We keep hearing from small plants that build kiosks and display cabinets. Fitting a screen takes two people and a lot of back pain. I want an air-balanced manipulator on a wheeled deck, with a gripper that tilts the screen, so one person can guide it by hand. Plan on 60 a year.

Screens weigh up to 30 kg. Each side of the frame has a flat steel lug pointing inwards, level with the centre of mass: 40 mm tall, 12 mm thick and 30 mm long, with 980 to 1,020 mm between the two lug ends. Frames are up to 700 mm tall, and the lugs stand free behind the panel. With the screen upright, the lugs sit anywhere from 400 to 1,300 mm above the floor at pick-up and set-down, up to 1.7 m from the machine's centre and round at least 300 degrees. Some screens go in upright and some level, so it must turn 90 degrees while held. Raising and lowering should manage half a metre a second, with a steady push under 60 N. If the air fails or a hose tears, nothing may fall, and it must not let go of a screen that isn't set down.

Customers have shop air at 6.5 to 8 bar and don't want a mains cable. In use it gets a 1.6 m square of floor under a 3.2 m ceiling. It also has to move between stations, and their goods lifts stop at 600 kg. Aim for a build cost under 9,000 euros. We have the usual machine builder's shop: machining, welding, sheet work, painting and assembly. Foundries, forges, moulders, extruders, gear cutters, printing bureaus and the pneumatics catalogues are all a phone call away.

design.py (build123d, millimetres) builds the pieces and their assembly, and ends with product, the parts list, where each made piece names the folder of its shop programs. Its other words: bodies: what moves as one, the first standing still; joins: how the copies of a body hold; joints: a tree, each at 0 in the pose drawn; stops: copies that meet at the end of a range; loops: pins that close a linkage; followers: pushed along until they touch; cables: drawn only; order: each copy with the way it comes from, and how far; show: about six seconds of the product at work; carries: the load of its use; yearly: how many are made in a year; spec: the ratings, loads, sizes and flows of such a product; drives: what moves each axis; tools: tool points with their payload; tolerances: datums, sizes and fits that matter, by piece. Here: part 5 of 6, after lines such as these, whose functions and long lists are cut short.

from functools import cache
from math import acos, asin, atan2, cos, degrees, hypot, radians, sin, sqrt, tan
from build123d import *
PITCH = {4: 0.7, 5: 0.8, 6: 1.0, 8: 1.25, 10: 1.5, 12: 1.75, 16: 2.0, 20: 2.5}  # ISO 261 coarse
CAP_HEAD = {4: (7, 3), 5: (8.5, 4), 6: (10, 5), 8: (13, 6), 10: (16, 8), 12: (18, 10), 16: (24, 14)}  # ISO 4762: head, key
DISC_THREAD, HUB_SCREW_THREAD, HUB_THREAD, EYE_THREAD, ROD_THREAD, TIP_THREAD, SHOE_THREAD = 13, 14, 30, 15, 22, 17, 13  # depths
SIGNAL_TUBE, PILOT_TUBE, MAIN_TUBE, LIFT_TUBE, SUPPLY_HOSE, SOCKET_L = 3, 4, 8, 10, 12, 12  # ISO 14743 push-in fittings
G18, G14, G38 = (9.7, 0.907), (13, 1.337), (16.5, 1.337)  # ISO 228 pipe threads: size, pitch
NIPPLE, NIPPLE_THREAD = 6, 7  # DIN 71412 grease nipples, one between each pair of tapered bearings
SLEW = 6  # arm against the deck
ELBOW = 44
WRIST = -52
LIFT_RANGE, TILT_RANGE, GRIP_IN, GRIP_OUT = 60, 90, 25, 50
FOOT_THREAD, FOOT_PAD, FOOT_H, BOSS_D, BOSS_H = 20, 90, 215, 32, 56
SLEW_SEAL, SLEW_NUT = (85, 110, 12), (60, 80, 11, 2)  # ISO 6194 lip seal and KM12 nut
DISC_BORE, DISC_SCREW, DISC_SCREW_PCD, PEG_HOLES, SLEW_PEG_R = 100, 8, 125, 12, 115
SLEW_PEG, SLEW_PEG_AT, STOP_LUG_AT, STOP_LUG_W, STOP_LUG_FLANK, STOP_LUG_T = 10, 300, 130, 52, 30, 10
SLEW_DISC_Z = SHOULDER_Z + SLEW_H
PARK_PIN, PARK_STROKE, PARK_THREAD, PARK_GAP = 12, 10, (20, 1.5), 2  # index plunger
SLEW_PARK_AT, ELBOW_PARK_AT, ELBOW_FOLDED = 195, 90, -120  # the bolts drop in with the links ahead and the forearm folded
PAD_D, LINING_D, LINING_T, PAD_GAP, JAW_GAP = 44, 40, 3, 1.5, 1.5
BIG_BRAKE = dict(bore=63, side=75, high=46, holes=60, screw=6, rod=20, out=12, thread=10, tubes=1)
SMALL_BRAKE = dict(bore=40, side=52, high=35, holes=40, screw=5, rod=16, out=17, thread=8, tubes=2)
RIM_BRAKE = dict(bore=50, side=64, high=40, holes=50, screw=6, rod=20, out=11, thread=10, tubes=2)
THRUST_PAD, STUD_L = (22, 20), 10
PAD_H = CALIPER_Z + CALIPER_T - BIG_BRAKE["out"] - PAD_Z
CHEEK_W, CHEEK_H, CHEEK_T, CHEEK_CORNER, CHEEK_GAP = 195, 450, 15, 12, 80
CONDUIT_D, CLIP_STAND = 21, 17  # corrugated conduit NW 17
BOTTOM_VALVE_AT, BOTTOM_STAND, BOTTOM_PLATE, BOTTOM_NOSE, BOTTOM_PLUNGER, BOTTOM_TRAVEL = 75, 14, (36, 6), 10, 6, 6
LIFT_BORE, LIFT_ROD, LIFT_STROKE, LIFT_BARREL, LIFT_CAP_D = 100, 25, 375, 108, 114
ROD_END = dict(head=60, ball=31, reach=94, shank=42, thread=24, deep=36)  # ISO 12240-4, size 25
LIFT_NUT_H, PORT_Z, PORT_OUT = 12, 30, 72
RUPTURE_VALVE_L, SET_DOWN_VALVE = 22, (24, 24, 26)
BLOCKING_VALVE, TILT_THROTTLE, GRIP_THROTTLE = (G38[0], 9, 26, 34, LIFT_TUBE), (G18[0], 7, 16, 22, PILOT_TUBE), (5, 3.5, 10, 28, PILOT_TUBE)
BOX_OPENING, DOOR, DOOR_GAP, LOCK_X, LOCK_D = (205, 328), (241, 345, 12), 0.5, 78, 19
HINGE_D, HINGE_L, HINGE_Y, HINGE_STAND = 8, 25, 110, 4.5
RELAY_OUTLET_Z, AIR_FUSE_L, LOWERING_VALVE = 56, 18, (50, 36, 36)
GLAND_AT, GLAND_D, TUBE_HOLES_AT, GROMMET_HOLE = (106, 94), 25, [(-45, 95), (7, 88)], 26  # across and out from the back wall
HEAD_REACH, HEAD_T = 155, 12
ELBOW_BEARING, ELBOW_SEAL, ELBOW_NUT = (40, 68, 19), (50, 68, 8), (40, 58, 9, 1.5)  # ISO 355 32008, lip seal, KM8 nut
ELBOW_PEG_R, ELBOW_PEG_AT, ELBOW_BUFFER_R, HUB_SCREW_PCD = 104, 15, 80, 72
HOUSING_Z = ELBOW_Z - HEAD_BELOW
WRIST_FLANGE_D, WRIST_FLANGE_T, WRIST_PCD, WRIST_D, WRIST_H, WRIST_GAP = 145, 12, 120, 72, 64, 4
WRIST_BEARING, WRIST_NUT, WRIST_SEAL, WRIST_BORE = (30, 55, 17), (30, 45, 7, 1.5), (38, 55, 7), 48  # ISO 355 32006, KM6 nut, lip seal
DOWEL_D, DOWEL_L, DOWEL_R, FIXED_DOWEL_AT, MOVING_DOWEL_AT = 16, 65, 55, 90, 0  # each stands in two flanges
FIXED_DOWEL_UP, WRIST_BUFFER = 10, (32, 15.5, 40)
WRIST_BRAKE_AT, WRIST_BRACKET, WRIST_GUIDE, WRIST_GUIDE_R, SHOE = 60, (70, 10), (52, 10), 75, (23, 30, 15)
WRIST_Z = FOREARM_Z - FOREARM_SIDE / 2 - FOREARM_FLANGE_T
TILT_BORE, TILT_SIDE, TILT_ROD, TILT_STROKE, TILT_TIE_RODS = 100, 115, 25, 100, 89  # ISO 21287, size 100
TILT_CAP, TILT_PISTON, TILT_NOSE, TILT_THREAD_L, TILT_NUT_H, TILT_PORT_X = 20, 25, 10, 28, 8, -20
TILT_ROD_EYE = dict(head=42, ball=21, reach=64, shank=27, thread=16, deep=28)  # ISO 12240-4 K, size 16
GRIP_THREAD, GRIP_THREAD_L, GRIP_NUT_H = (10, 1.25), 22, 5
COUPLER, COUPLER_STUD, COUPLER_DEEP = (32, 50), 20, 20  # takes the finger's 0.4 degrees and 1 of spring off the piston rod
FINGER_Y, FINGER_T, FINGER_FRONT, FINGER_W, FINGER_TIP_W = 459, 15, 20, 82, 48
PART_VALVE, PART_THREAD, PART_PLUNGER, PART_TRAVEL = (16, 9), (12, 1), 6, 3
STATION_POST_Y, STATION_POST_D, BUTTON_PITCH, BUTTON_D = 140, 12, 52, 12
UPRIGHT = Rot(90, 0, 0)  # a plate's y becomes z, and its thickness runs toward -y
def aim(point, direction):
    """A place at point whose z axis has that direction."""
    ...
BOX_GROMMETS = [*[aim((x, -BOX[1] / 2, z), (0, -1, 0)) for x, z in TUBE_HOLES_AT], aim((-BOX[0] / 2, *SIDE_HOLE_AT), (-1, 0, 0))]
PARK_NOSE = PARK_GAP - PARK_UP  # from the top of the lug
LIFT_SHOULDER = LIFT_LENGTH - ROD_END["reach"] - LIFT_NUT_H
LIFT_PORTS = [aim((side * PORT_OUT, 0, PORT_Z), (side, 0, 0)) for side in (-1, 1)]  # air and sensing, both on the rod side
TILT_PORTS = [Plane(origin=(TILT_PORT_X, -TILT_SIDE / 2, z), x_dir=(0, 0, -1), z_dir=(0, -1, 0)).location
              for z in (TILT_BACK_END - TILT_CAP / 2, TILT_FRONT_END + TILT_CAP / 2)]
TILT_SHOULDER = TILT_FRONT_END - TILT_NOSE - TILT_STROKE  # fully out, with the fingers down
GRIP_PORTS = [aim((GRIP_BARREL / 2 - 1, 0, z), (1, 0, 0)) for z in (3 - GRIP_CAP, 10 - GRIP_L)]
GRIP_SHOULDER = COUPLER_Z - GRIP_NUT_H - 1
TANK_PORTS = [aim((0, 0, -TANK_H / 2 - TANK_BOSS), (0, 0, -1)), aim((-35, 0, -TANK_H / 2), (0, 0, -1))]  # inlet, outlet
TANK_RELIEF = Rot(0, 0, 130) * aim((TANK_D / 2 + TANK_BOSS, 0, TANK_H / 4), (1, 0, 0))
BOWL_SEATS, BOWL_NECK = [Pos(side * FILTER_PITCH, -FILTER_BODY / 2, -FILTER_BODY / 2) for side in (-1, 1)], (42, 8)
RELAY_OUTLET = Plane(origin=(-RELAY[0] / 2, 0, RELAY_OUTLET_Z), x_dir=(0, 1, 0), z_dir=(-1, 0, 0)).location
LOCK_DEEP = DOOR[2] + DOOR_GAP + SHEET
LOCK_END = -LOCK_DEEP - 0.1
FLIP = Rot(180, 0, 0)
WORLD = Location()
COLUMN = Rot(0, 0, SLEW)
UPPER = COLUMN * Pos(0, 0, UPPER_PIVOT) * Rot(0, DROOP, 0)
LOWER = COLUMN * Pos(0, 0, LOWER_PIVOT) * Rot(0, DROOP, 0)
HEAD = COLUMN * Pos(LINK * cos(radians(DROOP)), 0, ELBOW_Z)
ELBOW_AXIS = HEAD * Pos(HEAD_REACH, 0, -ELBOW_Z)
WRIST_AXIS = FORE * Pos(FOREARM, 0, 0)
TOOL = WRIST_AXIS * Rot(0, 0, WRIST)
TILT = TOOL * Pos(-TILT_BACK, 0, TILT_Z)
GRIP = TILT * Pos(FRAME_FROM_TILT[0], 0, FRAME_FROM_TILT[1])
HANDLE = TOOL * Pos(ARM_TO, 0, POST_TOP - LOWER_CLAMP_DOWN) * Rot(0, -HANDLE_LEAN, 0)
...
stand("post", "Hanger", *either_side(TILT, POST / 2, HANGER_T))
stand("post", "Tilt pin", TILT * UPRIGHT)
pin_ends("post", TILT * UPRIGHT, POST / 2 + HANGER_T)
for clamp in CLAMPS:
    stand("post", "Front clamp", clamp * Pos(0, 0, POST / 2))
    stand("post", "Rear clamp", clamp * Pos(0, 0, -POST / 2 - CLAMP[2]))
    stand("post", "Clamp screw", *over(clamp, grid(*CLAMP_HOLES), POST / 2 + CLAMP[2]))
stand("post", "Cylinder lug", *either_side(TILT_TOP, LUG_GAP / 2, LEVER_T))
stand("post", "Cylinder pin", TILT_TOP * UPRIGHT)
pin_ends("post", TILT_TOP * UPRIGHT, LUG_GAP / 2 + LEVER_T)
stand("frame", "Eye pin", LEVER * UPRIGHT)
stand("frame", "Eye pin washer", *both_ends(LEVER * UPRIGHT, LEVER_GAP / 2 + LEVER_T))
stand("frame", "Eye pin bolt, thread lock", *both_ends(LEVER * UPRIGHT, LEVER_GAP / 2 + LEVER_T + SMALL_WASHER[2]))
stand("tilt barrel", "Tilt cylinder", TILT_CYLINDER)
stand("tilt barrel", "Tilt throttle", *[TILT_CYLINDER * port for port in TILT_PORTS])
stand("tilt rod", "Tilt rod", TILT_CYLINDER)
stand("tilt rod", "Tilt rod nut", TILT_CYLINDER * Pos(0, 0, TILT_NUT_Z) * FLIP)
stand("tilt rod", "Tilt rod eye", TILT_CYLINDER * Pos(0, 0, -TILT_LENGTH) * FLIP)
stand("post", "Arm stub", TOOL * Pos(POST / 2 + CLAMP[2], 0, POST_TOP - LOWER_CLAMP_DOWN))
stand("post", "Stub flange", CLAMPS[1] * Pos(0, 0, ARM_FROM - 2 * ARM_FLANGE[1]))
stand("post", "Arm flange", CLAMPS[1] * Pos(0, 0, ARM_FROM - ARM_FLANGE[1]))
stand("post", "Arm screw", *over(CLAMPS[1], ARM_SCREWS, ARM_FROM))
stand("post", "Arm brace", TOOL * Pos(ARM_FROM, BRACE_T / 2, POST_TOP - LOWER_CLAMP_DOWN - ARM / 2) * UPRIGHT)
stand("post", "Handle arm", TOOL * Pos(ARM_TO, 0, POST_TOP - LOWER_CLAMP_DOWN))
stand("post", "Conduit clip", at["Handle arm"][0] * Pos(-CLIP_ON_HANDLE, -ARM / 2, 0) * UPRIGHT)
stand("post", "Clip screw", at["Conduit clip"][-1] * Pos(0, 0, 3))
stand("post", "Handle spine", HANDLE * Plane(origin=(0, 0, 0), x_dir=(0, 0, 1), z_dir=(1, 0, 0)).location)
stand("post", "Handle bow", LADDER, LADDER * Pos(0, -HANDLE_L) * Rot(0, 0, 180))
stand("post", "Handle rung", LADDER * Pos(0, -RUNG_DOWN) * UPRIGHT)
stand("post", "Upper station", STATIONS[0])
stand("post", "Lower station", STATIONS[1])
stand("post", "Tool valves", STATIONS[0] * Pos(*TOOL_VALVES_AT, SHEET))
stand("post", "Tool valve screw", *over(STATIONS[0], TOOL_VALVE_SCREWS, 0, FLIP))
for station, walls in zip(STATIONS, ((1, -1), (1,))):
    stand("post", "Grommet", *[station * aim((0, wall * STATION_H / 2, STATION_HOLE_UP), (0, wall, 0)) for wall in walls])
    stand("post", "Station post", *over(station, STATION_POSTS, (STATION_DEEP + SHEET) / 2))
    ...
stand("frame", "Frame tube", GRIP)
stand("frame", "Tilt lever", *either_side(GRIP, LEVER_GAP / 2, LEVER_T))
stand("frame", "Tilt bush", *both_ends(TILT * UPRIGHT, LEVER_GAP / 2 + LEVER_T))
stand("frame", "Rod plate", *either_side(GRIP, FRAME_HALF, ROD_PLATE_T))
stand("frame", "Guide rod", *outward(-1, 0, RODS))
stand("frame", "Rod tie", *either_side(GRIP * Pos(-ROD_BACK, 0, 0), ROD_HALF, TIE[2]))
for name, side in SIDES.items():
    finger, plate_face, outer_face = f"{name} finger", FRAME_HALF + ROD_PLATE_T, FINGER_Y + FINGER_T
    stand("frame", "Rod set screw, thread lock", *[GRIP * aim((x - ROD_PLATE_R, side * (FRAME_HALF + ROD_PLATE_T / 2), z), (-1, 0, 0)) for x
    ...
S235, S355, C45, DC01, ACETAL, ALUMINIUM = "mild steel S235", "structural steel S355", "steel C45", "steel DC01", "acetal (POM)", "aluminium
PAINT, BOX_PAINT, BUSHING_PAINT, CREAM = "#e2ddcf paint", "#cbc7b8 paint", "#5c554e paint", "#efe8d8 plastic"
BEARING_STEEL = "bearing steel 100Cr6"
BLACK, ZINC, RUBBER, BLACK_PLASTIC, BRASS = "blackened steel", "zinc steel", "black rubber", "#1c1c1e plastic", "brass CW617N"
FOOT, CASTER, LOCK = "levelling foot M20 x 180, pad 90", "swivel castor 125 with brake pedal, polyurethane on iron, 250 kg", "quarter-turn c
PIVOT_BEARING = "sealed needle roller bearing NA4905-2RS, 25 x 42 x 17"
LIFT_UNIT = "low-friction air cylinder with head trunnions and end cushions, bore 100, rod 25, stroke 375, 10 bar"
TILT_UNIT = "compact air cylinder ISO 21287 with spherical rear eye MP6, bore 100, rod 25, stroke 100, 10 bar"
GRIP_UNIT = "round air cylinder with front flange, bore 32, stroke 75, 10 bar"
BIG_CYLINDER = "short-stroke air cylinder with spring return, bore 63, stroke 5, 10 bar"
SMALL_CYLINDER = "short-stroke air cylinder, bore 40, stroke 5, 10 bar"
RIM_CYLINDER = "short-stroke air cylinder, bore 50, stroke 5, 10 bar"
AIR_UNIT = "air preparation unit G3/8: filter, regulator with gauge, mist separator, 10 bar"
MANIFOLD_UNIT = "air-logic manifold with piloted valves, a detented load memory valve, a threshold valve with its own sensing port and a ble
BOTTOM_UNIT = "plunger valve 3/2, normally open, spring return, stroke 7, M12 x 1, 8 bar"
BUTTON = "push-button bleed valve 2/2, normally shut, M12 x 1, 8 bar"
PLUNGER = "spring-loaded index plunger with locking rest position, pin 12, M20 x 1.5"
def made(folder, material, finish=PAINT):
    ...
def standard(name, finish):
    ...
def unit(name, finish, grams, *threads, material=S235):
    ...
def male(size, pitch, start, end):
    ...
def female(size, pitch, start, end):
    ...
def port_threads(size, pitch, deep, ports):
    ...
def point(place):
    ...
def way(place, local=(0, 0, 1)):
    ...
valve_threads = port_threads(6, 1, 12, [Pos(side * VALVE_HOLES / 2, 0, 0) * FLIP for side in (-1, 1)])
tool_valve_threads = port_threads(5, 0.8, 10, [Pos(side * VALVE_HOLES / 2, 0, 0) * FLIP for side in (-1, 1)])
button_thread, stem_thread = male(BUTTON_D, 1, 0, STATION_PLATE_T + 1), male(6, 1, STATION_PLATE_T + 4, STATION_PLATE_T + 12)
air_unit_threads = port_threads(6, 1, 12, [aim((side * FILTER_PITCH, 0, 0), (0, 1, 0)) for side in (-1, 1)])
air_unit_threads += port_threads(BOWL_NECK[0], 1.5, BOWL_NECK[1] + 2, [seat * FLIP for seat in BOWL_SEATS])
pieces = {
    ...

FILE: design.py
    "Box door": made("box_door", DC01, BOX_PAINT),
    "Filter bracket": made("filter_bracket", DC01, "#6f7276 paint"),
    "Head cheek": made("head_cheek", S355),
    "Head spacer": made("head_spacer", S235),
    "Stop bar": made("stop_bar", S355),
    "Pad guide": made("pad_guide", S235),
    "Elbow housing": made("elbow_housing", S355),
    "Elbow bracket": made("elbow_bracket", S235),
    "Elbow spindle": made("elbow_spindle", "alloy steel 42CrMo4", BLACK),
    "Elbow cap": made("elbow_cap", S235),
    "Elbow disc": made("elbow_disc", S235),
    "Forearm hub": made("forearm_hub", S355),
    "Hub plate": made("hub_plate", S235, BLACK),
    "Forearm": made("forearm", S355),
    "Stay pad": made("stay_pad", S235),
    "Forearm flange": made("forearm_flange", S235),
    "Wrist bracket": made("wrist_bracket", S235),
    "Shoe guide": made("shoe_guide", S235),
    "Brake shoe": made("brake_shoe", "phenolic laminate", "#3a322c plastic"),
    "Wrist housing": made("wrist_housing", C45),
    "Wrist spindle": made("wrist_spindle", C45),
    "Post flange": made("post_flange", S235),
    "Post": made("post", S355),
    "Hanger": made("hanger", S235),
    "Front clamp": made("front_clamp", S355),
    "Rear clamp": made("rear_clamp", S355),
    "Cylinder lug": made("cylinder_lug", S235),
    "Tilt pin": made("tilt_pin", C45, BLACK),
    "Eye pin": made("eye_pin", C45, BLACK),
    "Cylinder pin": made("cylinder_pin", C45, BLACK),
    "Frame tube": made("frame_tube", S355),
    "Tilt lever": made("tilt_lever", S235),
    "Rod plate": made("rod_plate", S355),
    "Guide rod": made("guide_rod", "hardened shaft steel", "chrome"),
    "Rod tie": made("rod_tie", S355),
    "Finger": made("finger", S355),
    "Bushing sleeve": made("bushing_sleeve", ALUMINIUM, BUSHING_PAINT),
    "Tip block": made("tip_block", ACETAL, CREAM),
    "Stop arm": made("stop_arm", S235),
    "Stop roller": made("stop_roller", ACETAL, CREAM),
    "Arm stub": made("arm_stub", S355),
    "Stub flange": made("stub_flange", S235),
    "Arm flange": made("arm_flange", S235),
    "Handle arm": made("handle_arm", S355),
    "Handle spine": made("handle_spine", S355),
    "Handle bow": made("handle_bow", S355),
    "Handle rung": made("handle_rung", S355),
    "Upper station": made("upper_station", DC01),
    "Lower station": made("lower_station", DC01),
    "Station plate": made("station_plate", "aluminium 6061-T6", "aluminium"),
    "Station post": made("station_post", "aluminium 6061-T6", "aluminium"),
    "Thrust washer": made("thrust_washer", "phosphor bronze", "bronze"),
    "Bottom plate": made("bottom_plate", S235),
    "Arm brace": made("arm_brace", S235),
    "Foot pad": unit(FOOT, "chrome", 220),
    "Foot stem": unit(FOOT, BLACK, 520, male(FOOT_THREAD, 2.5, 36, FOOT_H)),
    "Foot lock nut": standard("ISO4035 M20", ZINC),
    "Outrigger stop screw, thread lock": standard("ISO4026 M10x16", ZINC),
    "Outrigger clamp bolt": standard("ISO4017 M10x20", BLACK),
    "Caster plate": unit(CASTER, BLACK, 450),
    "Caster fork": unit(CASTER, ZINC, 720),
    "Caster wheel": unit(CASTER, "#232326 plastic", 1000, material="cast iron"),
    "Caster bolt": standard("ISO4017 M8x12", BLACK),
    "Push screw": standard("ISO4762 M8x16", BLACK),
    "Pedestal washer": standard("ISO7089 M16", BLACK),
    "Pedestal bolt": standard("ISO4762 M16x55", BLACK),
    "Slew bolt": standard("ISO4762 M12x45", BLACK),
    "Slew bolt nut": standard("ISO4032 M12", BLACK),
    "Slew upper bearing cup": unit("tapered roller bearing 32014, 70 x 110 x 25", "steel", 280, material=BEARING_STEEL),
    "Slew upper bearing cone": unit("tapered roller bearing 32014, 70 x 110 x 25", "steel", 560, material=BEARING_STEEL),
    "Slew lower bearing cup": unit("tapered roller bearing 32012, 60 x 95 x 23", "steel", 200, material=BEARING_STEEL),
    "Slew lower bearing cone": unit("tapered roller bearing 32012, 60 x 95 x 23", "steel", 390, material=BEARING_STEEL),
    "Slew seal": unit("lip seal 85 x 110 x 12", RUBBER, 60, material="rubber NBR"),
    "Slew lock nut": unit("self-locking shaft nut M60 x 2", BLACK, 170, female(60, 2, 0, SLEW_NUT[2]), material=C45),
    "Disc screw": standard("ISO10642 M8x20", ZINC),
    "Slew stop peg": standard("ISO4762 M10x10", ZINC),
    "Elbow stop peg": standard("ISO4762 M8x10", ZINC),
    "Buffer spring": unit("polyurethane spring ISO 10069, 90 Shore A, 40 x 13.5 x 32", CREAM, 42, material="TPU"),
    "Buffer set screw, thread lock": standard("ISO4026 M6x16", BLACK),
    "Parking body": unit(PLUNGER, ZINC, 65, male(*PARK_THREAD, 0, PARK_NOSE)),
    "Parking bolt": unit(PLUNGER, ZINC, 55, material=C45),
    "Grease nipple": unit("grease nipple DIN 71412 A, M6 x 1", ZINC, 3, male(NIPPLE, PITCH[NIPPLE], 0, -5.5)),
    "Caliper screw": standard("ISO4762 M10x60", ZINC),
    "Slew brake cylinder": unit(BIG_CYLINDER, "aluminium", 400, material=ALUMINIUM),
    "Slew brake piston": unit(BIG_CYLINDER, "chrome", 200, female(10, 1.5, -BIG_BRAKE["out"], STUD_L + 5 - BIG_BRAKE["out"]), material=C45),
    "Slew brake screw": standard("ISO4762 M6x55", ZINC),
    "Fork bolt": standard("ISO4017 M10x35", BLACK),
    "Fork nut": standard("ISO4032 M10", BLACK),
    "Spacer bolt": standard("ISO4017 M10x30", ZINC),
    "Trunnion block": unit("trunnion support with plain bearing and grease nipple, bore 25", PAINT, 540),
    "Trunnion screw": standard("ISO4762 M10x60", ZINC),
    "Pivot bearing outer ring": unit(PIVOT_BEARING, "steel", 65, material=BEARING_STEEL),
    "Pivot bearing inner ring": unit(PIVOT_BEARING, "steel", 25, material=BEARING_STEEL),
    "Tail ring": unit("support ring DIN 988, 25 x 35 x 2", BLACK, 7),
    "Pivot shim": unit("shim ring DIN 988, 25 x 35 x 1.3", BLACK, 5),
    "Pivot washer": unit("hardened washer DIN 6340, 10.5 x 28 x 4", ZINC, 16, material=C45),
    "Pin washer": unit("wide washer ISO 7093, size 10", ZINC, 12),
    "Pin bolt, thread lock": standard("ISO4017 M10x20", ZINC),
    "Tail bolt": standard("ISO4762 M12x75", BLACK),
    "Tail nut": standard("ISO4032 M12", BLACK),
    "Lift cylinder": unit(LIFT_UNIT, "aluminium", 3200, *port_threads(*G38, 11, LIFT_PORTS[:1]), *port_threads(*G18, 11, LIFT_PORTS[1:]), material=ALUMINIUM),
    "Lift rod": unit(LIFT_UNIT, "chrome", 2800, male(24, 2, LIFT_SHOULDER - 5, LIFT_SHOULDER + LIFT_NUT_H + ROD_END["deep"] - 4), material=C45),
    "Lift rod nut": unit("thin nut M24 x 2", BLACK, 60, female(24, 2, 0, LIFT_NUT_H)),
    "Lift rod end": unit("rod end with spherical plain bearing SI25, M24 x 2", ZINC, 640, female(24, 2, -ROD_END["reach"], ROD_END["deep"] - ROD_END["reach"]), material=C45),
    "Blocking valve": unit("piloted blocking valve G3/8 with bleed button, 10 bar", "#3b3b3d plastic", 130, male(*G38, 0, -9), material=BRASS),
    "Rupture valve": unit("hose rupture valve G3/8 for a cylinder's port, shuts at 600 l/min outward, 10 bar", "aluminium", 45, male(*G38, 0, -9),
                          female(*G38, RUPTURE_VALVE_L, RUPTURE_VALVE_L - 11), material=ALUMINIUM),
    "Set-down valve": unit("pressure sensing valve 3/2 with G1/8 stud, open under 4.5 bar, adjustable, 10 bar", "aluminium", 60, male(*G18, 0, -7), material=ALUMINIUM),
    "Bottom valve": unit(BOTTOM_UNIT, ZINC, 40, male(BUTTON_D, 1, 0, BOTTOM_NOSE), material=BRASS),
    "Bottom plunger": unit(BOTTOM_UNIT, "steel", 5, material=C45),
    "Bottom valve nut": unit("panel nut M12 x 1", ZINC, 3, female(BUTTON_D, 1, 0, 3)),
    "Tube bush": unit("push-in grommet 10 x 14", RUBBER, 1, material="rubber EPDM"),
    "Hinge pin half": unit("weld-on lift-off hinge 8 x 50", BOX_PAINT, 12),
    "Hinge socket half": unit("weld-on lift-off hinge 8 x 50", BOX_PAINT, 8),
    "Lock case": unit(LOCK, "chrome", 25, male(LOCK_D, 1, 0, 1 - LOCK_DEEP), material="zinc"),
    "Lock plug": unit(LOCK, "chrome", 22, female(5, 0.8, LOCK_END - 2, LOCK_END + 10), material="zinc"),
    "Lock cam": unit("straight cam 36 with square 8, for a quarter-turn lock", ZINC, 12),
    "Cam screw, thread lock": standard("ISO7380 M5x10", ZINC),
    "Lock nut": unit("panel nut M19 x 1", ZINC, 7, female(LOCK_D, 1, 0, 4)),
    "Saddle screw": standard("ISO4762 M8x16", ZINC),
    "Saddle nut": standard("ISO4032 M8", ZINC),
    "Balance regulator": unit("precision air regulator 0.1 to 8 bar with gauge", "aluminium", 320, female(8, 1.25, 0, 14), material=ALUMINIUM),
    "Regulator bolt": standard("ISO4017 M8x12", ZINC),
    "Air relay": unit("pilot-operated air relay 1:1, 3000 l/min", "aluminium", 700, *valve_threads, *port_threads(*G38, 11, [RELAY_OUTLET]), material=ALUMINIUM),
    "Air fuse": unit("air fuse G3/8, shuts at 840 l/min, 10 bar", "aluminium", 40, male(*G38, 0, -9), male(*G38, AIR_FUSE_L, AIR_FUSE_L + 9), material=ALUMINIUM),
    "Lowering valve": unit("piloted 3/2 valve G3/8 with exhaust throttle 1.5, 10 bar", "aluminium", 170, female(*G38, 0, 11), material=ALUMINIUM),
    "Valve manifold": unit(MANIFOLD_UNIT, "#8b9096 plastic", 900, *valve_threads, material=ALUMINIUM),
    "Valve bolt": standard("ISO4017 M6x12", ZINC),
    "Conduit gland": unit("conduit gland M25 for conduit NW 17", BLACK_PLASTIC, 15, male(GLAND_D, 1.5, 0, -10), material="PA6"),
    "Gland nut": unit("gland nut M25 x 1.5", BLACK_PLASTIC, 4, female(GLAND_D, 1.5, 0, 6), material="PA6"),
    "Grommet": unit("grommet 22 x 26 for 1.5 sheet", RUBBER, 3, material="rubber EPDM"),
    "Bracket screw": standard("ISO4762 M8x16", ZINC),
    "Bracket nut": standard("ISO4032 M8", ZINC),
    "Air unit": unit(AIR_UNIT, "#d6d2c6 paint", 1100, *air_unit_threads, material=ALUMINIUM),
    "Filter bowl": unit("filter bowl with drain, 10 bar", "clear", 70, male(BOWL_NECK[0], 1.5, 0, BOWL_NECK[1]), material="PC"),
    "Separator bowl": unit("mist separator bowl with drain, 10 bar", "#4a403e plastic", 60, male(BOWL_NECK[0], 1.5, 0, BOWL_NECK[1]), material="PC"),
    "Air unit screw": standard("ISO7380 M6x12", ZINC),
    "Air receiver": unit("air receiver 5 l, 10 bar, with drain", PAINT, 4000, *port_threads(*G14, 8.5, [TANK_RELIEF]), *port_threads(*G38, 8.5, TANK_PORTS[:1])),
    "Safety valve": unit("safety relief valve G1/4, 10 bar", "brass", 30, male(*G14, 0, -7), material=BRASS),
    "Inlet valve": unit("lockable 3/2 sleeve valve G3/8 with non-return valve, 10 bar", "aluminium", 90, male(*G38, 0, -8), material=ALUMINIUM),
    "Conduit clip": unit("clip for conduit NW 17", BLACK_PLASTIC, 6, material="PA6"),
    "Clip screw": standard("ISO7380 M4x8", BLACK),
    "Elbow bearing cup": unit("tapered roller bearing 32008, 40 x 68 x 19", "steel", 90, material=BEARING_STEEL),
    "Elbow bearing cone": unit("tapered roller bearing 32008, 40 x 68 x 19", "steel", 180, material=BEARING_STEEL),
    "Elbow seal": unit("lip seal 50 x 68 x 8", RUBBER, 20, material="rubber NBR"),
    "Elbow lock nut": unit("self-locking shaft nut M40 x 1.5", BLACK, 85, female(40, 1.5, 0, ELBOW_NUT[2]), material=C45),
    "Small brake cylinder": unit(SMALL_CYLINDER, "aluminium", 180, material=ALUMINIUM),
    "Small brake piston": unit(SMALL_CYLINDER, "chrome", 90, female(8, 1.25, -SMALL_BRAKE["out"], STUD_L + 5 - SMALL_BRAKE["out"]), material=C45),
    "Thrust pad": unit("thrust pad 22 x 20 with polyurethane face and M8 stud", ZINC, 55, male(8, 1.25, 0, -STUD_L)),
    "Small brake screw": standard("ISO4762 M5x40", ZINC),
    "Hub bolt, thread lock": standard("ISO4017 M16x40", BLACK),
    "Eye bolt": unit("eye bolt DIN 580 M8", ZINC, 50, male(8, 1.25, 0, -13)),
    "Stay rope": unit("steel wire rope 3 mm with two loops", "steel", 22, material="spring steel"),
    "Rope clip": unit("wire rope clip DIN 741, size 3", ZINC, 14),
    "Turnbuckle": unit("turnbuckle M6 with eye and hook", BLACK, 110),
    "Wrist brake cylinder": unit(RIM_CYLINDER, "aluminium", 260, material=ALUMINIUM),
    "Wrist brake piston": unit(RIM_CYLINDER, "chrome", 130, female(10, 1.5, -RIM_BRAKE["out"], STUD_L + 5 - RIM_BRAKE["out"]), material=C45),
    "Wrist brake screw": standard("ISO4762 M6x50", ZINC),
    "Shoe stud, thread lock": standard("ISO4026 M10x20", BLACK),
    "Wrist bearing cup": unit("tapered roller bearing 32006, 30 x 55 x 17", "steel", 60, material=BEARING_STEEL),
    "Wrist bearing cone": unit("tapered roller bearing 32006, 30 x 55 x 17", "steel", 110, material=BEARING_STEEL),
    "Wrist seal": unit("lip seal 38 x 55 x 7", RUBBER, 12, material="rubber NBR"),
    "Wrist lock nut": unit("self-locking shaft nut M30 x 1.5", BLACK, 43, female(30, 1.5, 0, WRIST_NUT[2]), material=C45),
    "Stop dowel": unit("hardened dowel pin ISO 8734, 16 x 65", "steel", 102, material=BEARING_STEEL),
    "Wrist buffer": unit("polyurethane buffer sleeve, 90 Shore A, 32 x 15.5 x 40", CREAM, 29, material="TPU"),
    "Wrist screw": standard("ISO4762 M8x35", BLACK),
    "Wrist nut": standard("ISO4032 M8", BLACK),
    "Clamp screw": standard("ISO4762 M8x80", BLACK),
    "Eye pin washer": unit("wide washer ISO 7093, size 8", ZINC, 6),
    "Eye pin bolt, thread lock": standard("ISO4017 M8x16", BLACK),
    "Tilt cylinder": unit(TILT_UNIT, "#8d8a86 paint", 2850, *port_threads(*G18, 9, TILT_PORTS), material=ALUMINIUM),
    "Tilt throttle": unit("pilot check valve with flow control, G1/8 for 4 mm tube, 10 bar", "#dcd8cc plastic", 35, male(*G18, 0, -TILT_THROTTLE[1]), material=BRASS),
    "Tilt rod": unit(TILT_UNIT, "chrome", 900, male(16, 1.5, TILT_SHOULDER, TILT_SHOULDER - TILT_THREAD_L), material=C45),
    "Tilt rod nut": unit("thin nut M16 x 1.5", ZINC, 18, female(16, 1.5, 0, TILT_NUT_H)),
    "Tilt rod eye": unit("rod end ISO 12240-4 K, bore 16, M16 x 1.5", ZINC, 230, female(16, 1.5, -TILT_ROD_EYE["reach"], TILT_ROD_EYE["deep"] - TILT_ROD_EYE["reach"])),
    "Tilt bush": unit("flanged bush 20 x 25 x 17.5, sintered bronze", "bronze", 38, material="sintered bronze"),
    "Arm screw": standard("ISO4762 M6x16", BLACK),
    "Push button": unit(BUTTON, BLACK_PLASTIC, 35, button_thread, material=BRASS),
    "Tilt selector": unit("lever bleed valve with three positions (up, shut, down), spring-centred, M12 x 1, 8 bar", BLACK_PLASTIC, 45, button_thread, material=BRASS),
    "Release button": unit(BUTTON, BLACK_PLASTIC, 35, button_thread, material=BRASS),
    "Release nut": unit("panel nut M12 x 1", ZINC, 3, female(BUTTON_D, 1, 0, 3)),
    "Stop valve": unit("emergency stop valve 3/2, normally open, latching, turn to reset, M12 x 1, 8 bar", BLACK_PLASTIC, 40, button_thread, stem_thread, material=BRASS),
    "Stop knob": unit("red mushroom head 24 with M6 insert, for a stop valve", "#c0281e plastic", 4, female(6, 1, 0, 6), material="PA6"),
    "Tool valves": unit("valve block with a piloted 5/3 valve, a detented 5/2 valve and air logic, 8 bar", "#8b9096 plastic", 240, *tool_valve_threads, material=ALUMINIUM),
    "Tool valve screw": standard("ISO7380 M5x10", BLACK),
    "Station screw": standard("ISO7380 M5x10", BLACK),
    "Rod set screw, thread lock": standard("ISO4026 M8x12", BLACK),
    "Tie screw, thread lock": standard("ISO4762 M16x25", BLACK),
    "Grip cylinder": unit(GRIP_UNIT, "aluminium", 380, *port_threads(5, 0.8, 5, GRIP_PORTS), material=ALUMINIUM),
    "Grip throttle": unit("one-way flow control M5 for 4 mm tube, 10 bar", BLACK_PLASTIC, 8, male(5, 0.8, 0, -GRIP_THROTTLE[1]), material=BRASS),
    "Grip check valve": unit("pilot check valve with flow control, M5 for 4 mm tube, 10 bar", BLACK_PLASTIC, 14, male(5, 0.8, 0, -GRIP_THROTTLE[1]), material=BRASS),
    "Grip rod": unit(GRIP_UNIT, "chrome", 250, male(*GRIP_THREAD, GRIP_SHOULDER, GRIP_SHOULDER + GRIP_THREAD_L), material=C45),

    "Rod coupler": unit("self-aligning rod coupler M10 x 1.25, 4 degrees and 2 of offset", ZINC, 210, female(*GRIP_THREAD, 0, COUPLER_DEEP),
                        male(*GRIP_THREAD, COUPLER[1], COUPLER[1] + COUPLER_STUD)),
    "Grip rod nut": standard("ISO4035 M10x1.25", BLACK),
    "Grip cylinder screw": standard("ISO4762 M5x20", BLACK),
    "Linear bushing": unit("self-aligning linear ball bushing ISO 10285 with wipers, 25 x 40 x 58, C 3.8 kN, C0 2.8 kN", "steel", 110, material=BEARING_STEEL),
    "Circlip": {**unit("internal circlip DIN 472, 40 x 1.75", BLACK, 5, material="spring steel"), "flexible": True},
    "Bushing screw": standard("ISO4762 M4x20", BLACK),
    "Tip screw": standard("ISO4762 M6x30", BLACK),
    "Part valve": unit("plunger bleed valve 2/2, normally open, M12 x 1, 8 bar", ZINC, 25, male(*PART_THREAD, 0, 1 - FINGER_T), material=BRASS),
    "Stop arm screw": standard("ISO4762 M6x25", BLACK),
    "Stop rod": standard("ROD M6x220", ZINC),
}
pieces["Brake pad"]["threads"] = [male(10, 1.5, PAD_H + 3, PAD_H + 3 + STUD_L)]
pieces["Foot boss"]["threads"] = [female(FOOT_THREAD, PITCH[FOOT_THREAD], 0, BOSS_H)]
pieces["Brake shoe"]["threads"] = port_threads(10, PITCH[10], SHOE_THREAD, [aim((WRIST_FLANGE_D / 2 + SHOE[0], 0, SHOE[2] / 2), (1, 0, 0))])
pieces["Finger"]["threads"] = [female(*GRIP_THREAD, 0, FINGER_T)]


# ================================================================ joins
def each(name, *numbers):
    return [f"{name}-{k}" for k in numbers or range(1, len(at[name]) + 1)]


def join(how, parts, onto):
    """Shares the parts out evenly, in order, among the copies that they are joined to."""
    return [[part, onto[k * len(onto) // len(parts)], how] for k, part in enumerate(parts)]


def weld(onto, *parts):
    """Copies, or all copies of the pieces named, welded to one copy."""
    return [[copy, onto, "weld"] for part in parts for copy in (each(part) if part in at else [part])]


joins = [
    *weld("Deck plate-1", "Ballast", "Deck skirt"), *weld("Deck floor-1", "Deck skirt"),
    *join("weld", each("Tube cap", 1, 2, 3, 4), each("Outrigger")), *join("weld", each("Foot boss"), each("Outrigger")),
    *join("weld", each("Outrigger plug"), each("Outrigger")),
    *weld("Push handle-1", "Push foot", "Push rib"), *join("weld", each("Push rib"), each("Push foot")),
    *weld("Pedestal tube-1", "Pedestal foot", "Slew flange-1", "Low gusset", "High gusset"),
    *weld("Pedestal foot-1", "Low gusset"), *weld("Slew flange-1", "High gusset"), *weld("Slew housing-1", "Slew flange-2"),
    *weld("Column foot-1", "Slew spindle", "Column tube"), *weld("Buffer plate-1", "Buffer ear"), *join("weld", ["Stop lug-1", "Stop bar-1"], each("Buffer tab")),
    *weld("Column tube-1", "Brake carrier", "Cylinder shelf", "Shelf rib", "Saddle", "Fork flange-1", "Buffer plate", "Parking lug-1"),
    *weld("Cylinder shelf-1", "Shelf rib"), *weld("Fork flange-2", "Fork cheek"), *weld("Bottom plate-1", "Fork cheek"),
    *weld("Lower link-1", *each("Link boss", 1, 3)), *weld("Upper link-1", *each("Link boss", 2, 4), "Tail lug"),
    *weld("Box front-1", "Box shell", "Hinge pin half"), *weld("Box door-1", "Hinge socket half"),
    *weld("Elbow housing-1", "Head cheek", "Elbow bracket"), *weld("Head spacer-1", "Head cheek"), *weld("Pad guide-1", "Head cheek"),
    *weld("Head cheek-2", "Parking lug-2"),
    *weld("Forearm-1", "Forearm hub", "Tube cap-5", "Stay pad", "Forearm flange"), *weld("Forearm flange-1", "Wrist bracket", "Shoe guide"),
    *weld("Post-1", "Post flange", "Hanger"), *weld("Rear clamp-1", "Cylinder lug"), *weld("Arm stub-1", "Front clamp-2", "Stub flange"),
    *weld("Handle arm-1", "Arm flange", "Handle spine", "Arm brace"), *weld("Arm flange-1", "Arm brace"), *weld("Handle spine-1", "Handle bow-1", "Handle rung"),
    *weld("Handle bow-1", "Handle bow-2", "Handle rung", "Upper station"), *weld("Handle bow-2", "Lower station"),
    *weld("Frame tube-1", "Tilt lever", "Rod plate"),
    *join("press", ["Slew upper bearing cup-1", "Slew lower bearing cup-1", "Slew seal-1"], each("Slew housing")),
    *join("press", each("Pivot bearing outer ring"), each("Link boss")),
    *join("press", each("Elbow bearing cup") + each("Elbow seal"), each("Elbow housing")),
    *join("press", each("Wrist bearing cup") + ["Wrist seal-1", "Stop dowel-1"], each("Wrist housing")), ["Wrist buffer-1", "Stop dowel-1", "press"],
    *join("press", ["Stop dowel-2"], each("Wrist spindle")), *join("press", each("Tilt bush"), each("Tilt lever")),
    *join("glue", each("Brake lining"), ["Caliper anvil-1", "Brake pad-1"]),
    *join("glue", each("Thrust washer"), each("Link boss")),  # with retaining compound
    *join("snap", each("Circlip"), each("Bushing sleeve")), ["Tube bush-1", "Column tube-1", "press"],
    *join("snap", each("Grommet"), ["Box shell-1"] * len(BOX_GROMMETS) + ["Upper station-1", "Upper station-1", "Lower station-1"]),
    *join("clamp", each("Rope clip"), each("Stay rope")),
    ["Stay rope-1", "Eye bolt-1", "linked"], ["Turnbuckle-1", "Stay rope-1", "linked"],  # the turnbuckle hooks into the other eye
]


# ================================================================ joints
def joint(kind, name, on, moves, place, **more):
    """Turns about, or slides along, the z axis of that place."""
    return {"name": name, "type": kind, "on": on, "moves": moves, "at": point(place), "axis": way(place), **more}


def loop(first, second, place):
    return {"between": [first, second], "at": point(place), "axis": way(place)}


def stops(name, ends, *pairs):
    return [{"joint": name, "at": end, "between": list(pair)} for end, pair in zip(ends, pairs * 2)]


def between(start, first, last):
    return [round(first - start, 2), round(last - start, 2)]


SLEW_CLASH = degrees(asin(CAP_HEAD[SLEW_PEG][0] / 2 / SLEW_PEG_R + sin(radians(STOP_LUG_FLANK)))) - STOP_LUG_FLANK
SLEW_RANGE = between(SLEW + STOP_LUG_AT, SLEW_PEG_AT - 360 + SLEW_CLASH, SLEW_PEG_AT - SLEW_CLASH)
ELBOW_SWING = 180 - ELBOW_PEG_AT - degrees(asin((CHEEK_GAP / 2 + HEAD_T + CAP_HEAD[8][0] / 2) / ELBOW_PEG_R))
ELBOW_RANGE = between(ELBOW, -ELBOW_SWING, ELBOW_SWING)
WRIST_CLASH = 2 * degrees(asin((DOWEL_D + WRIST_BUFFER[0]) / 4 / DOWEL_R))
WRIST_RANGE = between(WRIST + MOVING_DOWEL_AT, FIXED_DOWEL_AT - 360 + WRIST_CLASH, FIXED_DOWEL_AT - WRIST_CLASH)
GRIP_RANGE, PAD_RANGE, DOOR_RANGE, LOCK_RANGE = [-GRIP_IN, GRIP_OUT], [0, PAD_GAP], [0, 130], [0, 90]

# Slew, elbow and wrist are pushed by hand, and held by their brakes. The lift and the tilt end at their cylinders' ends.
# Without air, and before the feet are raised, the forearm is folded and both parking bolts are dropped in: the centre of mass then
# lies 222 from the column at most, and the casters stand at 345 or more.
joints = [
    joint("hinge", "slew", "base", "column", Pos(0, 0, SLEW_DISC_Z), range=SLEW_RANGE, holds_by="hand"),
    joint("hinge", "lift", "column", "upper link", UPPER * UPRIGHT, range=[0, LIFT_RANGE]),
    joint("hinge", "lower link", "column", "lower link", LOWER * UPRIGHT),
    joint("hinge", "head", "upper link", "head", PIVOTS[3][2]),
    joint("hinge", "lift trunnions", "column", "lift barrel", LIFT_CYLINDER * UPRIGHT),
    joint("slide", "lift stroke", "lift barrel", "lift rod", LIFT_CYLINDER * FLIP, range=[0, LIFT_STROKE]),
    joint("slide", "bottom valve", "column", "bottom plunger", BOTTOM, range=[0, BOTTOM_TRAVEL]),
    joint("hinge", "elbow", "head", "forearm", ELBOW_AXIS * Pos(0, 0, HOUSING_Z), range=ELBOW_RANGE, after={"lift": 15}, holds_by="hand"),
    joint("hinge", "wrist", "forearm", "post", WRIST_AXIS * Pos(0, 0, WRIST_Z), range=WRIST_RANGE, holds_by="hand"),
    joint("hinge", "tilt", "post", "frame", TILT * UPRIGHT * FLIP, range=[0, TILT_RANGE]),
    joint("hinge", "tilt eye", "post", "tilt barrel", TILT_TOP * UPRIGHT),
    joint("slide", "tilt stroke", "tilt barrel", "tilt rod", TILT_CYLINDER, range=[0, TILT_STROKE]),
    joint("slide", "grip", "frame", "near finger", at["Grip rod"][0], range=GRIP_RANGE),
    joint("slide", "far grip", "frame", "far finger", at["Grip rod"][1], range=GRIP_RANGE),
    joint("slide", "caliper float", "column", "caliper", SLEW_BRAKE, range=[0, JAW_GAP], holds_by="load"),  # the brake's reaction lifts it, and it falls back on the carrier
    joint("slide", "slew brake", "caliper", "slew pad", SLEW_BRAKE * FLIP, range=PAD_RANGE),  # the piston goes on by the float while the caliper rises
    joint("slide", "elbow brake", "head", "elbow pad", ELBOW_BRAKE * FLIP, range=PAD_RANGE),
    joint("slide", "wrist brake", "forearm", "wrist pad", WRIST_BRAKE * FLIP, range=PAD_RANGE),
    joint("slide", "slew lock", "column", "slew lock", PARKS[0][2] * FLIP, range=[0, PARK_STROKE], after={"slew": -SLEW}, holds_by=["Parking bolt-1", "Parking body-1"]),
    joint("slide", "elbow lock", "head", "elbow lock", PARKS[1][2] * FLIP, range=[0, PARK_STROKE], after={"lift": 15, "elbow": ELBOW_FOLDED - ELBOW},
          holds_by=["Parking bolt-2", "Parking body-2"]),
    joint("hinge", "door", "column", "door", DOOR_HINGES[0] * FLIP, range=DOOR_RANGE, lifts_off=True, holds_by="hand"),
    joint("hinge", "lock", "door", "lock", at["Lock cam"][0], range=LOCK_RANGE, holds_by="hand"),
    *[joint("hinge", f"caster {k}", "base", f"caster {k}", caster) for k, caster in enumerate(CASTERS, 1)],
    *[joint("hinge", f"wheel {k}", f"caster {k}", f"wheel {k}", axle) for k, axle in enumerate(AXLES, 1)],
]
loops = [
    loop("lower link", "head", PIVOTS[2][2]), loop("lift rod", "upper link", TAIL_PIVOT), loop("tilt rod", "frame", LEVER * UPRIGHT),
]
end_stops = [
    *stops("slew", SLEW_RANGE, ("Stop lug-1", "Slew stop peg-1")),
    *stops("elbow", ELBOW_RANGE, ("Elbow stop peg-2", "Stop bar-1"), ("Elbow stop peg-1", "Stop bar-1")),
    *stops("wrist", WRIST_RANGE, ("Stop dowel-2", "Wrist buffer-1")),
]
# Rated at 6 bar in the cylinder; peak at 7, for which the main regulator is turned up.
# The rod side of a 100 bore gives 4.4 kN: on a lever of 373 with the links level, and of 61 at full tilt.
# The fingers share one air line; their check valves trap each cylinder's air, which keeps the screen from drifting sideways.
# The brakes hold 185 N m at the slew and 30 at the wrist (linings, friction 0.35), and 30 at the elbow (polyurethane, 0.5): they keep
# an arm that is let go from drifting.
drives = [
    {"joint": "lift", "by": ["Lift cylinder-1", "Lift rod-1"], "rated": 1640, "peak": 1910, "speed": 24, "brake": True},  # the brake is the blocking valve
    {"joint": "tilt", "by": ["Tilt cylinder-1", "Tilt rod-1"], "rated": 270, "peak": 315, "speed": 30, "brake": True},  # the brake is the pair of pilot check valves
    {"joint": "grip", "by": ["Grip cylinder-1", "Grip rod-1"], "rated": 480, "peak": 560, "speed": 75},
    {"joint": "far grip", "by": ["Grip cylinder-2", "Grip rod-2"], "rated": 480, "peak": 560, "speed": 75},
    {"joint": "slew brake", "by": ["Slew brake cylinder-1", "Slew brake piston-1"], "rated": 1800, "peak": 2100, "speed": 20},
    {"joint": "elbow brake", "by": ["Small brake cylinder-1", "Small brake piston-1"], "rated": 750, "peak": 880, "speed": 20},
    {"joint": "wrist brake", "by": ["Wrist brake cylinder-1", "Wrist brake piston-1"], "rated": 1170, "peak": 1370, "speed": 20},
]


# ================================================================ order of assembly
UP, DOWN, AHEAD, BACK, LEFT, RIGHT = (0, 0, 1), (0, 0, -1), (1, 0, 0), (-1, 0, 0), (0, 1, 0), (0, -1, 0)


def names(parts):
    return [copy for part in ([parts] if isinstance(parts, str) else parts) for copy in (each(part) if part in at else [part])]


def put(parts, frame, local, travel):
    """One step: the parts come in together, from that direction of the frame."""
    return [{"put": names(parts), "from": way(frame, local), "travel": travel}]


def fit(parts, travel, local=UP):
    """Each copy comes in from that direction of its own; those that come the same way share a step."""
    steps = {}
    for copy in names(parts):
        name, number = copy.rsplit("-", 1)
        steps.setdefault(tuple(way(at[name][int(number) - 1], local)), []).append(copy)
    return [{"put": alike, "from": list(direction), "travel": travel} for direction, alike in steps.items()]


def reach_in(parts, travel, *moves):
    """Each copy goes in by moves, a function of its position each, and last along its own axis."""
    places = {copy: at[copy.rsplit("-", 1)[0]][int(copy.rsplit("-", 1)[1]) - 1] for copy in names(parts)}
    return [{"put": [copy], "path": [[travel * value for value in way(place)], *[point(Pos(move(place.position))) for move in moves]]}
            for copy, place in places.items()]


def radially(axis, far):
    return lambda position: Vector((position - axis.position).X, (position - axis.position).Y).normalized() * far


def sideways(frame, far, local=AHEAD):
    """Along an axis of the frame, away from its middle."""
    across = Vector(way(frame, local))
    return lambda position: across * (far if (position - frame.position).dot(across) > 0 else -far)


def towards(frame, *local):
    return lambda position: Vector(way(frame, local))


def group(name, first, *steps):
    """Built aside, on its first part."""
    return [{"group": name, "steps": [{"put": names(first)}, *[step for some in steps for step in some]]}]


def bearing(rings, number, travel):
    return put([f"{name}-{number}" for name in rings], at[rings[0]][number - 1], UP, travel)


def pinned(pin_copy, frame, travel, washers, bolts):
    return put(pin_copy, frame, UP, travel) + fit(washers, 10) + fit(bolts, 30)


PIVOT_RINGS = ("Pivot bearing outer ring", "Pivot bearing inner ring")
ELBOW_RINGS, WRIST_RINGS = ("Elbow bearing cup", "Elbow bearing cone"), ("Wrist bearing cup", "Wrist bearing cone")


def link_pivot(k, pin_copy):
    ends = (2 * k - 1, 2 * k)
    return pinned(pin_copy, PIVOTS[k - 1][2], 120, each("Pivot washer", *ends), each("Pin bolt, thread lock", *ends))


def link_bearings(*bosses):
    return [step for k in bosses for step in (*bearing(PIVOT_RINGS, 2 * k, 25), *fit(f"Boss sleeve-{k}", 65), *fit(f"Pin sleeve-{k}", 65),
                                              *bearing(PIVOT_RINGS, 2 * k - 1, 25), *fit(each("Thrust washer", 2 * k - 1, 2 * k), 10),
                                              *fit(each("Pivot shim", 2 * k - 1, 2 * k), 10))]


def buffer_steps(k, stop, frame, local, travel):
    """The springs, then the stop between them, then its pin."""
    return [*group(f"stop {k}", f"Buffer tab-{k}", put(stop, WORLD, DOWN, 10)), *put(each("Buffer spring", 2 * k - 1, 2 * k), frame, local, travel),
            *put(f"@stop {k}", frame, local, travel), *fit(f"Buffer pin-{k}", 120), *fit(f"Buffer set screw, thread lock-{k}", 25),
            *put([f"Parking body-{k}", f"Parking bolt-{k}"], WORLD, UP, 30)]

def finger_steps(k, name):
    two, four, twelve = ([n + count * (k - 1) for n in range(1, count + 1)] for count in (2, 4, 12))
    side = at["Grip rod"][k - 1]
    return [*group(f"{name} finger", f"Finger-{k}", fit(each("Bushing sleeve", *two), 170, DOWN), fit(each("Bushing screw", *twelve), 30),
                   fit(each("Linear bushing", *four), 70), fit(each("Circlip", *four), 10), put(f"Tip block-{k}", side, UP, 20), fit(each("Tip screw", *four), 40),
                   fit(f"Part valve-{k}", 30), put(f"Stop arm-{k}", side, DOWN, 20), fit(each("Stop arm screw", *two), 30), fit(f"Stop rod-{k}", 230, DOWN),
                   fit(f"Stop roller-{k}", 230)),
            *put([f"Grip cylinder-{k}", f"Grip rod-{k}"], side, UP, 200), *fit(each("Grip cylinder screw", *four), 30),
            *fit([f"Grip throttle-{k}", f"Grip check valve-{k}"], 30), *put(f"Grip rod nut-{two[0]}", side, UP, 30), *fit(f"Rod coupler-{k}", 30),
            *put(f"Grip rod nut-{two[1]}", side, UP, 30), *put(f"@{name} finger", side, UP, 320)]


def station_steps(k):
    return [*fit(each("Release button", 2 * k - 1, 2 * k), 65, DOWN), *fit(each("Release nut", 2 * k - 1, 2 * k), 15),
            *group(f"buttons {k}", f"Station plate-{k}", fit([*each("Push button", 2 * k - 1, 2 * k), f"Tilt selector-{k}", f"Stop valve-{k}"], 25, DOWN),
                   fit(f"Stop knob-{k}", 10)),
            *put(f"@buttons {k}", LADDER, UP, 40)]


deck = [
    {"put": ["Deck plate-1"]}, *fit("Ballast", 60, DOWN), *put("Deck skirt", WORLD, DOWN, 80), *fit("Deck floor", 30, DOWN),
    *[step for k, leg in enumerate(LEGS, 1) for step in (
        *group(f"outrigger {k}", f"Outrigger-{k}", fit(f"Outrigger plug-{k}", 30, DOWN), fit(f"Tube cap-{k}", 10), fit(f"Foot boss-{k}", 70, DOWN), fit(f"Foot lock nut-{k}", 20),
               put([f"Foot stem-{k}", f"Foot pad-{k}"], WORLD, DOWN, 80)),
        *put(f"@outrigger {k}", leg, AHEAD, 420))],
    *fit("Outrigger stop screw, thread lock", 25), *fit("Outrigger clamp bolt", 30),
    *put(["Caster plate", "Caster fork", "Caster wheel"], WORLD, DOWN, 30),
    *[step for k, caster in enumerate(CASTERS) for step in reach_in(each("Caster bolt", *range(4 * k + 1, 4 * k + 5)), 14, sideways(caster, 130))],
    *group("push handle", "Push handle", fit("Push foot", 20, DOWN), fit("Push rib", 40, AHEAD)), *put("@push handle", WORLD, UP, 30), *fit("Push screw", 25),
]
column = [
    *group("column", "Column foot", fit("Slew spindle", 35, DOWN), fit("Column tube", 25), fit("Fork flange-1", 30), put("Brake carrier", COLUMN, RIGHT, 40),
           put("Cylinder shelf", COLUMN, BACK, 60), fit("Shelf rib", 30, AHEAD), fit("Saddle", 50, LEFT), fit("Buffer plate", 10, DOWN),
           put("Buffer ear", BUFFERS["column"], AHEAD, 10), fit("Parking lug-1", 10, AHEAD), buffer_steps(1, "Stop lug", BUFFERS["column"], AHEAD, 60),
           fit("Tube bush", 15)),
    # The slew bearings are fitted and set on the bench, where the lock nut stands free for a hook spanner; the bolts wait in their flange.
    *group("slew", "Slew housing", fit("Slew flange-2", 80, DOWN), fit("Grease nipple-1", 10), bearing(("Slew upper bearing cup", "Slew upper bearing cone"), 1, 45),
           fit("Slew seal", 20), bearing(("Slew lower bearing cup", "Slew lower bearing cone"), 1, 45), fit("Slew bolt", 55), fit("Slew disc", 10),
           fit(each("Disc screw", *range(1, 7)), 30), fit("Slew stop peg", 20), put("@column", WORLD, UP, 280), fit("Slew lock nut", 25)),
    *group("pedestal", "Pedestal foot", fit("Pedestal tube", 20), fit("Slew flange-1", 20), fit("Low gusset", 100, AHEAD), fit("High gusset", 80, AHEAD)),
    *put("@pedestal", WORLD, UP, 30), *fit("Pedestal washer", 10), *fit("Pedestal bolt", 65),
    *put("@slew", WORLD, UP, 100), *reach_in("Slew bolt nut", 25, radially(WORLD, 150)),
    *group("slew brake", "Caliper plate", put(["Slew brake cylinder", "Slew brake piston"], WORLD, UP, 25), fit("Slew brake screw", 65), fit("Brake pad", 25, DOWN),
           fit("Brake lining-2", 10, DOWN)),
    *fit("Caliper post", 50), *put("@slew brake", WORLD, UP, 30), *group("anvil", "Caliper anvil", fit("Brake lining-1", 10)), *put("@anvil", WORLD, DOWN, 20),
    *fit("Caliper screw", 65),
    *group("fork", "Fork flange-2", put("Fork cheek", WORLD, UP, 20), put("Bottom plate", COLUMN, AHEAD, 90),
           put(["Bottom valve", "Bottom plunger"], BOTTOM, DOWN, 20), fit("Bottom valve nut", 15)),
    *put("@fork", WORLD, UP, 20), *fit("Fork bolt", 45),
    *reach_in("Fork nut", 20, radially(WORLD, 260)),
]
arm = [
    *group("lower link", "Lower link", fit(each("Link boss", 1, 3), 90), link_bearings(1, 3), fit(each("Conduit clip", 1, 2), 10), fit(each("Clip screw", 1, 2), 35)),
    *put("@lower link", WORLD, UP, 400), *link_pivot(1, "Fork pin-1"),
    *group("upper link", "Upper link", fit("Tail sleeve", 70, BACK), put("Tail lug", UPPER, BACK, 20), fit(each("Link boss", 2, 4), 90), fit("Tail bolt", 85),
           fit("Tail nut", 25), link_bearings(2, 4)),
    *put("@upper link", WORLD, UP, 300), *link_pivot(2, "Fork pin-2"), *put("Fork spacer", WORLD, UP, 60), *fit("Spacer bolt", 40),
    *group("lift cylinder", ["Lift cylinder", "Lift rod"], fit("Lift rod nut", 55), fit("Lift rod end", 45), fit(["Rupture valve", "Set-down valve"], 20),
           fit("Blocking valve", 20), put("Trunnion block-1", COLUMN, RIGHT, 35), put("Trunnion block-2", COLUMN, LEFT, 35)),
    *put("@lift cylinder", COLUMN, BACK, 150), *fit("Trunnion screw", 70), *put("Tail ring", UPPER, BACK, 60),
    *pinned("Tail pin", TAIL_PIVOT, 70, each("Pin washer", 1, 2), each("Pin bolt, thread lock", 9, 10)),
    *group("head", "Elbow housing", fit("Head cheek-1", 20), put("Head spacer", HEAD, LEFT, 10), fit("Head cheek-2", 20, DOWN), fit("Elbow bracket", 20, AHEAD),
           fit("Pad guide", 10, DOWN), fit("Parking lug-2", 10, AHEAD), fit("Grease nipple-2", 10), buffer_steps(2, "Stop bar", WORLD, DOWN, 60),
           bearing(ELBOW_RINGS, 2, 45), put("Elbow seal", WORLD, DOWN, 25),
           fit("Elbow spindle", 190, DOWN), bearing(ELBOW_RINGS, 1, 40), fit("Elbow lock nut", 25), fit("Elbow cap", 20), fit("Eye bolt-1", 20)),
    *put("@head", COLUMN, AHEAD, 100), *link_pivot(3, "Head pin-1"), *link_pivot(4, "Head pin-2"),
    *group("forearm", "Forearm", fit("Forearm hub", 20, BACK), fit("Tube cap-5", 10), fit("Stay pad", 10), fit("Forearm flange", 10, DOWN),
           put(["Wrist bracket", "Shoe guide"], WORLD, DOWN, 10), fit("Elbow disc", 10), fit(each("Disc screw", *range(7, 13)), 30), fit("Elbow stop peg", 20),
           fit("Eye bolt-2", 20), fit(each("Conduit clip", 3, 4, 5), 10), fit(each("Clip screw", 3, 4, 5), 35)),
    *put("@forearm", WORLD, DOWN, 100), *fit("Hub plate", 10, DOWN), *fit("Hub bolt, thread lock", 50),
    {"put": ["Turnbuckle-1"], "path": [way(ROPE, (3.5, 0, 0)), way(ROPE, (0, -60, 0))]}, {"put": ["Stay rope-1"], "in_place": "threaded"},
    {"put": each("Rope clip"), "in_place": "opened"},  # each is a U-bolt that is taken apart and closed on the rope
]
tool = [
    *group("wrist housing", "Wrist housing", fit("Stop dowel-1", 30, DOWN), fit("Wrist buffer", 50, DOWN), fit("Grease nipple-3", 10), bearing(WRIST_RINGS, 2, 35),
           put("Wrist seal", WORLD, DOWN, 15)),
    *group("post", "Post", fit("Post flange", 10), fit("Hanger-1", 10), fit("Hanger-2", 10, DOWN), fit("Wrist spindle", 10), fit("Stop dowel-2", 30),
           fit(each("Wrist screw", 5, 6, 7, 8), 45), fit(each("Wrist nut", 5, 6, 7, 8), 20), put("@wrist housing", WORLD, UP, 90), bearing(WRIST_RINGS, 1, 35),
           fit("Wrist lock nut", 20)),
    *put("@post", WORLD, DOWN, 110), *fit(each("Wrist screw", 1, 2, 3, 4), 45), *reach_in(each("Wrist nut", 1, 2, 3, 4), 8, sideways(WRIST_AXIS, 100)),
    *group("gripper", "Frame tube", put("Tilt lever-1", GRIP, RIGHT, 280), put("Tilt lever-2", GRIP, LEFT, 280),
           put("Rod plate-1", GRIP, RIGHT, 10), put("Rod plate-2", GRIP, LEFT, 10), fit("Tilt bush", 25), fit("Guide rod", 930), fit("Rod set screw, thread lock", 20),
           finger_steps(1, "near"), finger_steps(2, "far"), put("Rod tie-1", GRIP, RIGHT, 10), put("Rod tie-2", GRIP, LEFT, 10), fit("Tie screw, thread lock", 30)),
    *put("@gripper", WORLD, DOWN, 80), *pinned("Tilt pin", TILT * UPRIGHT, 95, each("Pin washer", 3, 4), each("Pin bolt, thread lock", 11, 12)),
    *group("cylinder clamp", "Rear clamp-1", put("Cylinder lug", TOOL, BACK, 10)), *put(["@cylinder clamp"], TOOL, BACK, 20), *fit("Rear clamp-2", 20, DOWN),
    *fit("Front clamp-1", 20), *group("handle clamp", "Front clamp-2", fit("Arm stub", 10, AHEAD), fit("Stub flange", 10)), *put("@handle clamp", TOOL, AHEAD, 20),
    *fit("Clamp screw", 90),
    *group("tilt cylinder", ["Tilt cylinder", "Tilt rod"], fit("Tilt rod nut", 35), fit("Tilt rod eye", 30), fit("Tilt throttle", 20)),
    *put("@tilt cylinder", TOOL, BACK, 80),
    *pinned("Cylinder pin", TILT_TOP * UPRIGHT, 65, each("Pin washer", 5, 6), each("Pin bolt, thread lock", 13, 14)),
    *pinned("Eye pin", LEVER * UPRIGHT, 65, "Eye pin washer", "Eye pin bolt, thread lock"),
    *group("handle", "Handle bow-1", fit("Handle rung", 400, UP), fit("Handle bow-2", 10, LEFT), fit("Upper station", 70, DOWN), fit("Lower station", 70, DOWN),
           put("Handle spine", HANDLE, BACK, 20), put("Handle arm", TOOL, BACK, 20), fit("Arm flange", 10, DOWN), fit("Arm brace", 20),
           fit(each("Grommet", 4, 5, 6), 10), fit("Conduit clip-6", 10), fit("Clip screw-6", 35), fit("Station post", 60), fit(each("Station screw", 1, 2, 5, 6), 20), fit("Tool valves", 60),
           fit("Tool valve screw", 20), station_steps(1), station_steps(2), fit(each("Station screw", 3, 4, 7, 8), 20)),
    *put("@handle", TOOL, AHEAD, 20), *fit("Arm screw", 25),
]
# Pad and shoe go in last, on their cylinders, and are changed the same way with the arm complete.
brakes = [
    *group("elbow brake", ["Small brake cylinder", "Small brake piston"], fit("Thrust pad", 15)), *put("@elbow brake", WORLD, UP, 45), *fit("Small brake screw", 45),
    *group("wrist brake", ["Wrist brake cylinder", "Wrist brake piston"], fit("Shoe stud, thread lock", 15), put("Brake shoe", WRIST_BRAKE, DOWN, 15)),
    *put("@wrist brake", WRIST_BRAKE, UP, 45), *fit("Wrist brake screw", 55),
]
controls = [
    *group("filters", "Air unit", fit(["Filter bowl", "Separator bowl"], 15, DOWN), put("Filter bracket", COLUMN, LEFT, 10), fit("Air unit screw", 20)),
    *group("relay", "Air relay", fit("Air fuse", 15), fit("Lowering valve", 15)),
    *group("box", "Box shell", fit("Box front", 10), put("Hinge pin half", CABINET, UP, 10), fit("Conduit gland", 20),
           reach_in("Gland nut", 60, towards(CABINET, -50, 0, 0), towards(CABINET, 0, 0, 90)), fit(each("Grommet", 1, 2, 3), 10), put("@filters", WORLD, DOWN, 10),
           fit("Bracket screw", 20), reach_in("Bracket nut", 45, towards(CABINET, 0, 0, 120)),
           reach_in("Balance regulator", 50, towards(CABINET, 0, 0, 130)), fit("Regulator bolt", 20), put("@relay", CABINET, UP, 150), fit("Valve manifold", 150),
           fit("Valve bolt", 20)),
    *put("@box", CABINET, UP, 30), *fit(each("Saddle screw", 1, 2, 3, 4), 160), *reach_in(each("Saddle nut", 1, 2, 3, 4), 12, sideways(CABINET, 70, LEFT), radially(WORLD, 150)),
    *group("door", "Box door", put("Hinge socket half", CABINET, BACK, 10), put(["Lock case", "Lock plug"], CABINET, UP, 30), fit("Lock nut", 30),
           fit("Lock cam", 15, DOWN), fit("Cam screw, thread lock", 20)),
    {"put": ["@door"], "path": [[0, 0, HINGE_L - 5], way(CABINET, (0, 0, 60))]},
    *group("receiver", "Air receiver", fit(["Safety valve", "Inlet valve"], 15)), *put("@receiver", COLUMN, LEFT, 20),
    *fit(each("Saddle screw", 5, 6, 7, 8), 25), *reach_in(each("Saddle nut", 5, 6, 7, 8), 12, sideways(CABINET, 70, LEFT), radially(WORLD, 150)),
]
order = deck + column + arm + tool + brakes + controls

# ================================================================ hoses
def run(body, frame, *points):
    return [(body, (frame * Pos(*spot)).position, None) for spot in points]


def straight(body, place, *depths):
    """Points on the z axis of a port, clip or grommet, passed in the order given."""
    heading = Vector(way(place, UP if depths[-1] > depths[0] else DOWN))
    return [(body, (place * Pos(0, 0, depth)).position, heading) for depth in depths]


def leaves(body, port):
    return straight(body, port, 1, SOCKET_L + 1)


def enters(body, port):
    return straight(body, port, SOCKET_L + 1, 1)


def hose(diameter, *stretches):
    spots = [spot for stretch in stretches for spot in stretch]
    chords = [(b[1] - a[1]).normalized() for a, b in zip(spots, spots[1:])]
    through = [[body, point(Pos(position)), way(Pos(), tuple((heading or chords[max(k - 1, 0)] + chords[min(k, len(chords) - 1)]).normalized()))]
               for k, (body, position, heading) in enumerate(spots)]
    return {"d": diameter, "finish": RUBBER, "through": through}


def banjo(place, sizes):
    return place * aim((sizes[2] / 2, 0, sizes[3] - sizes[2] / 2), (1, 0, 0))


def in_clip(body, clip):
    return straight(body, clip * aim((0, 0, CLIP_STAND), (1, 0, 0)), -10, 10)
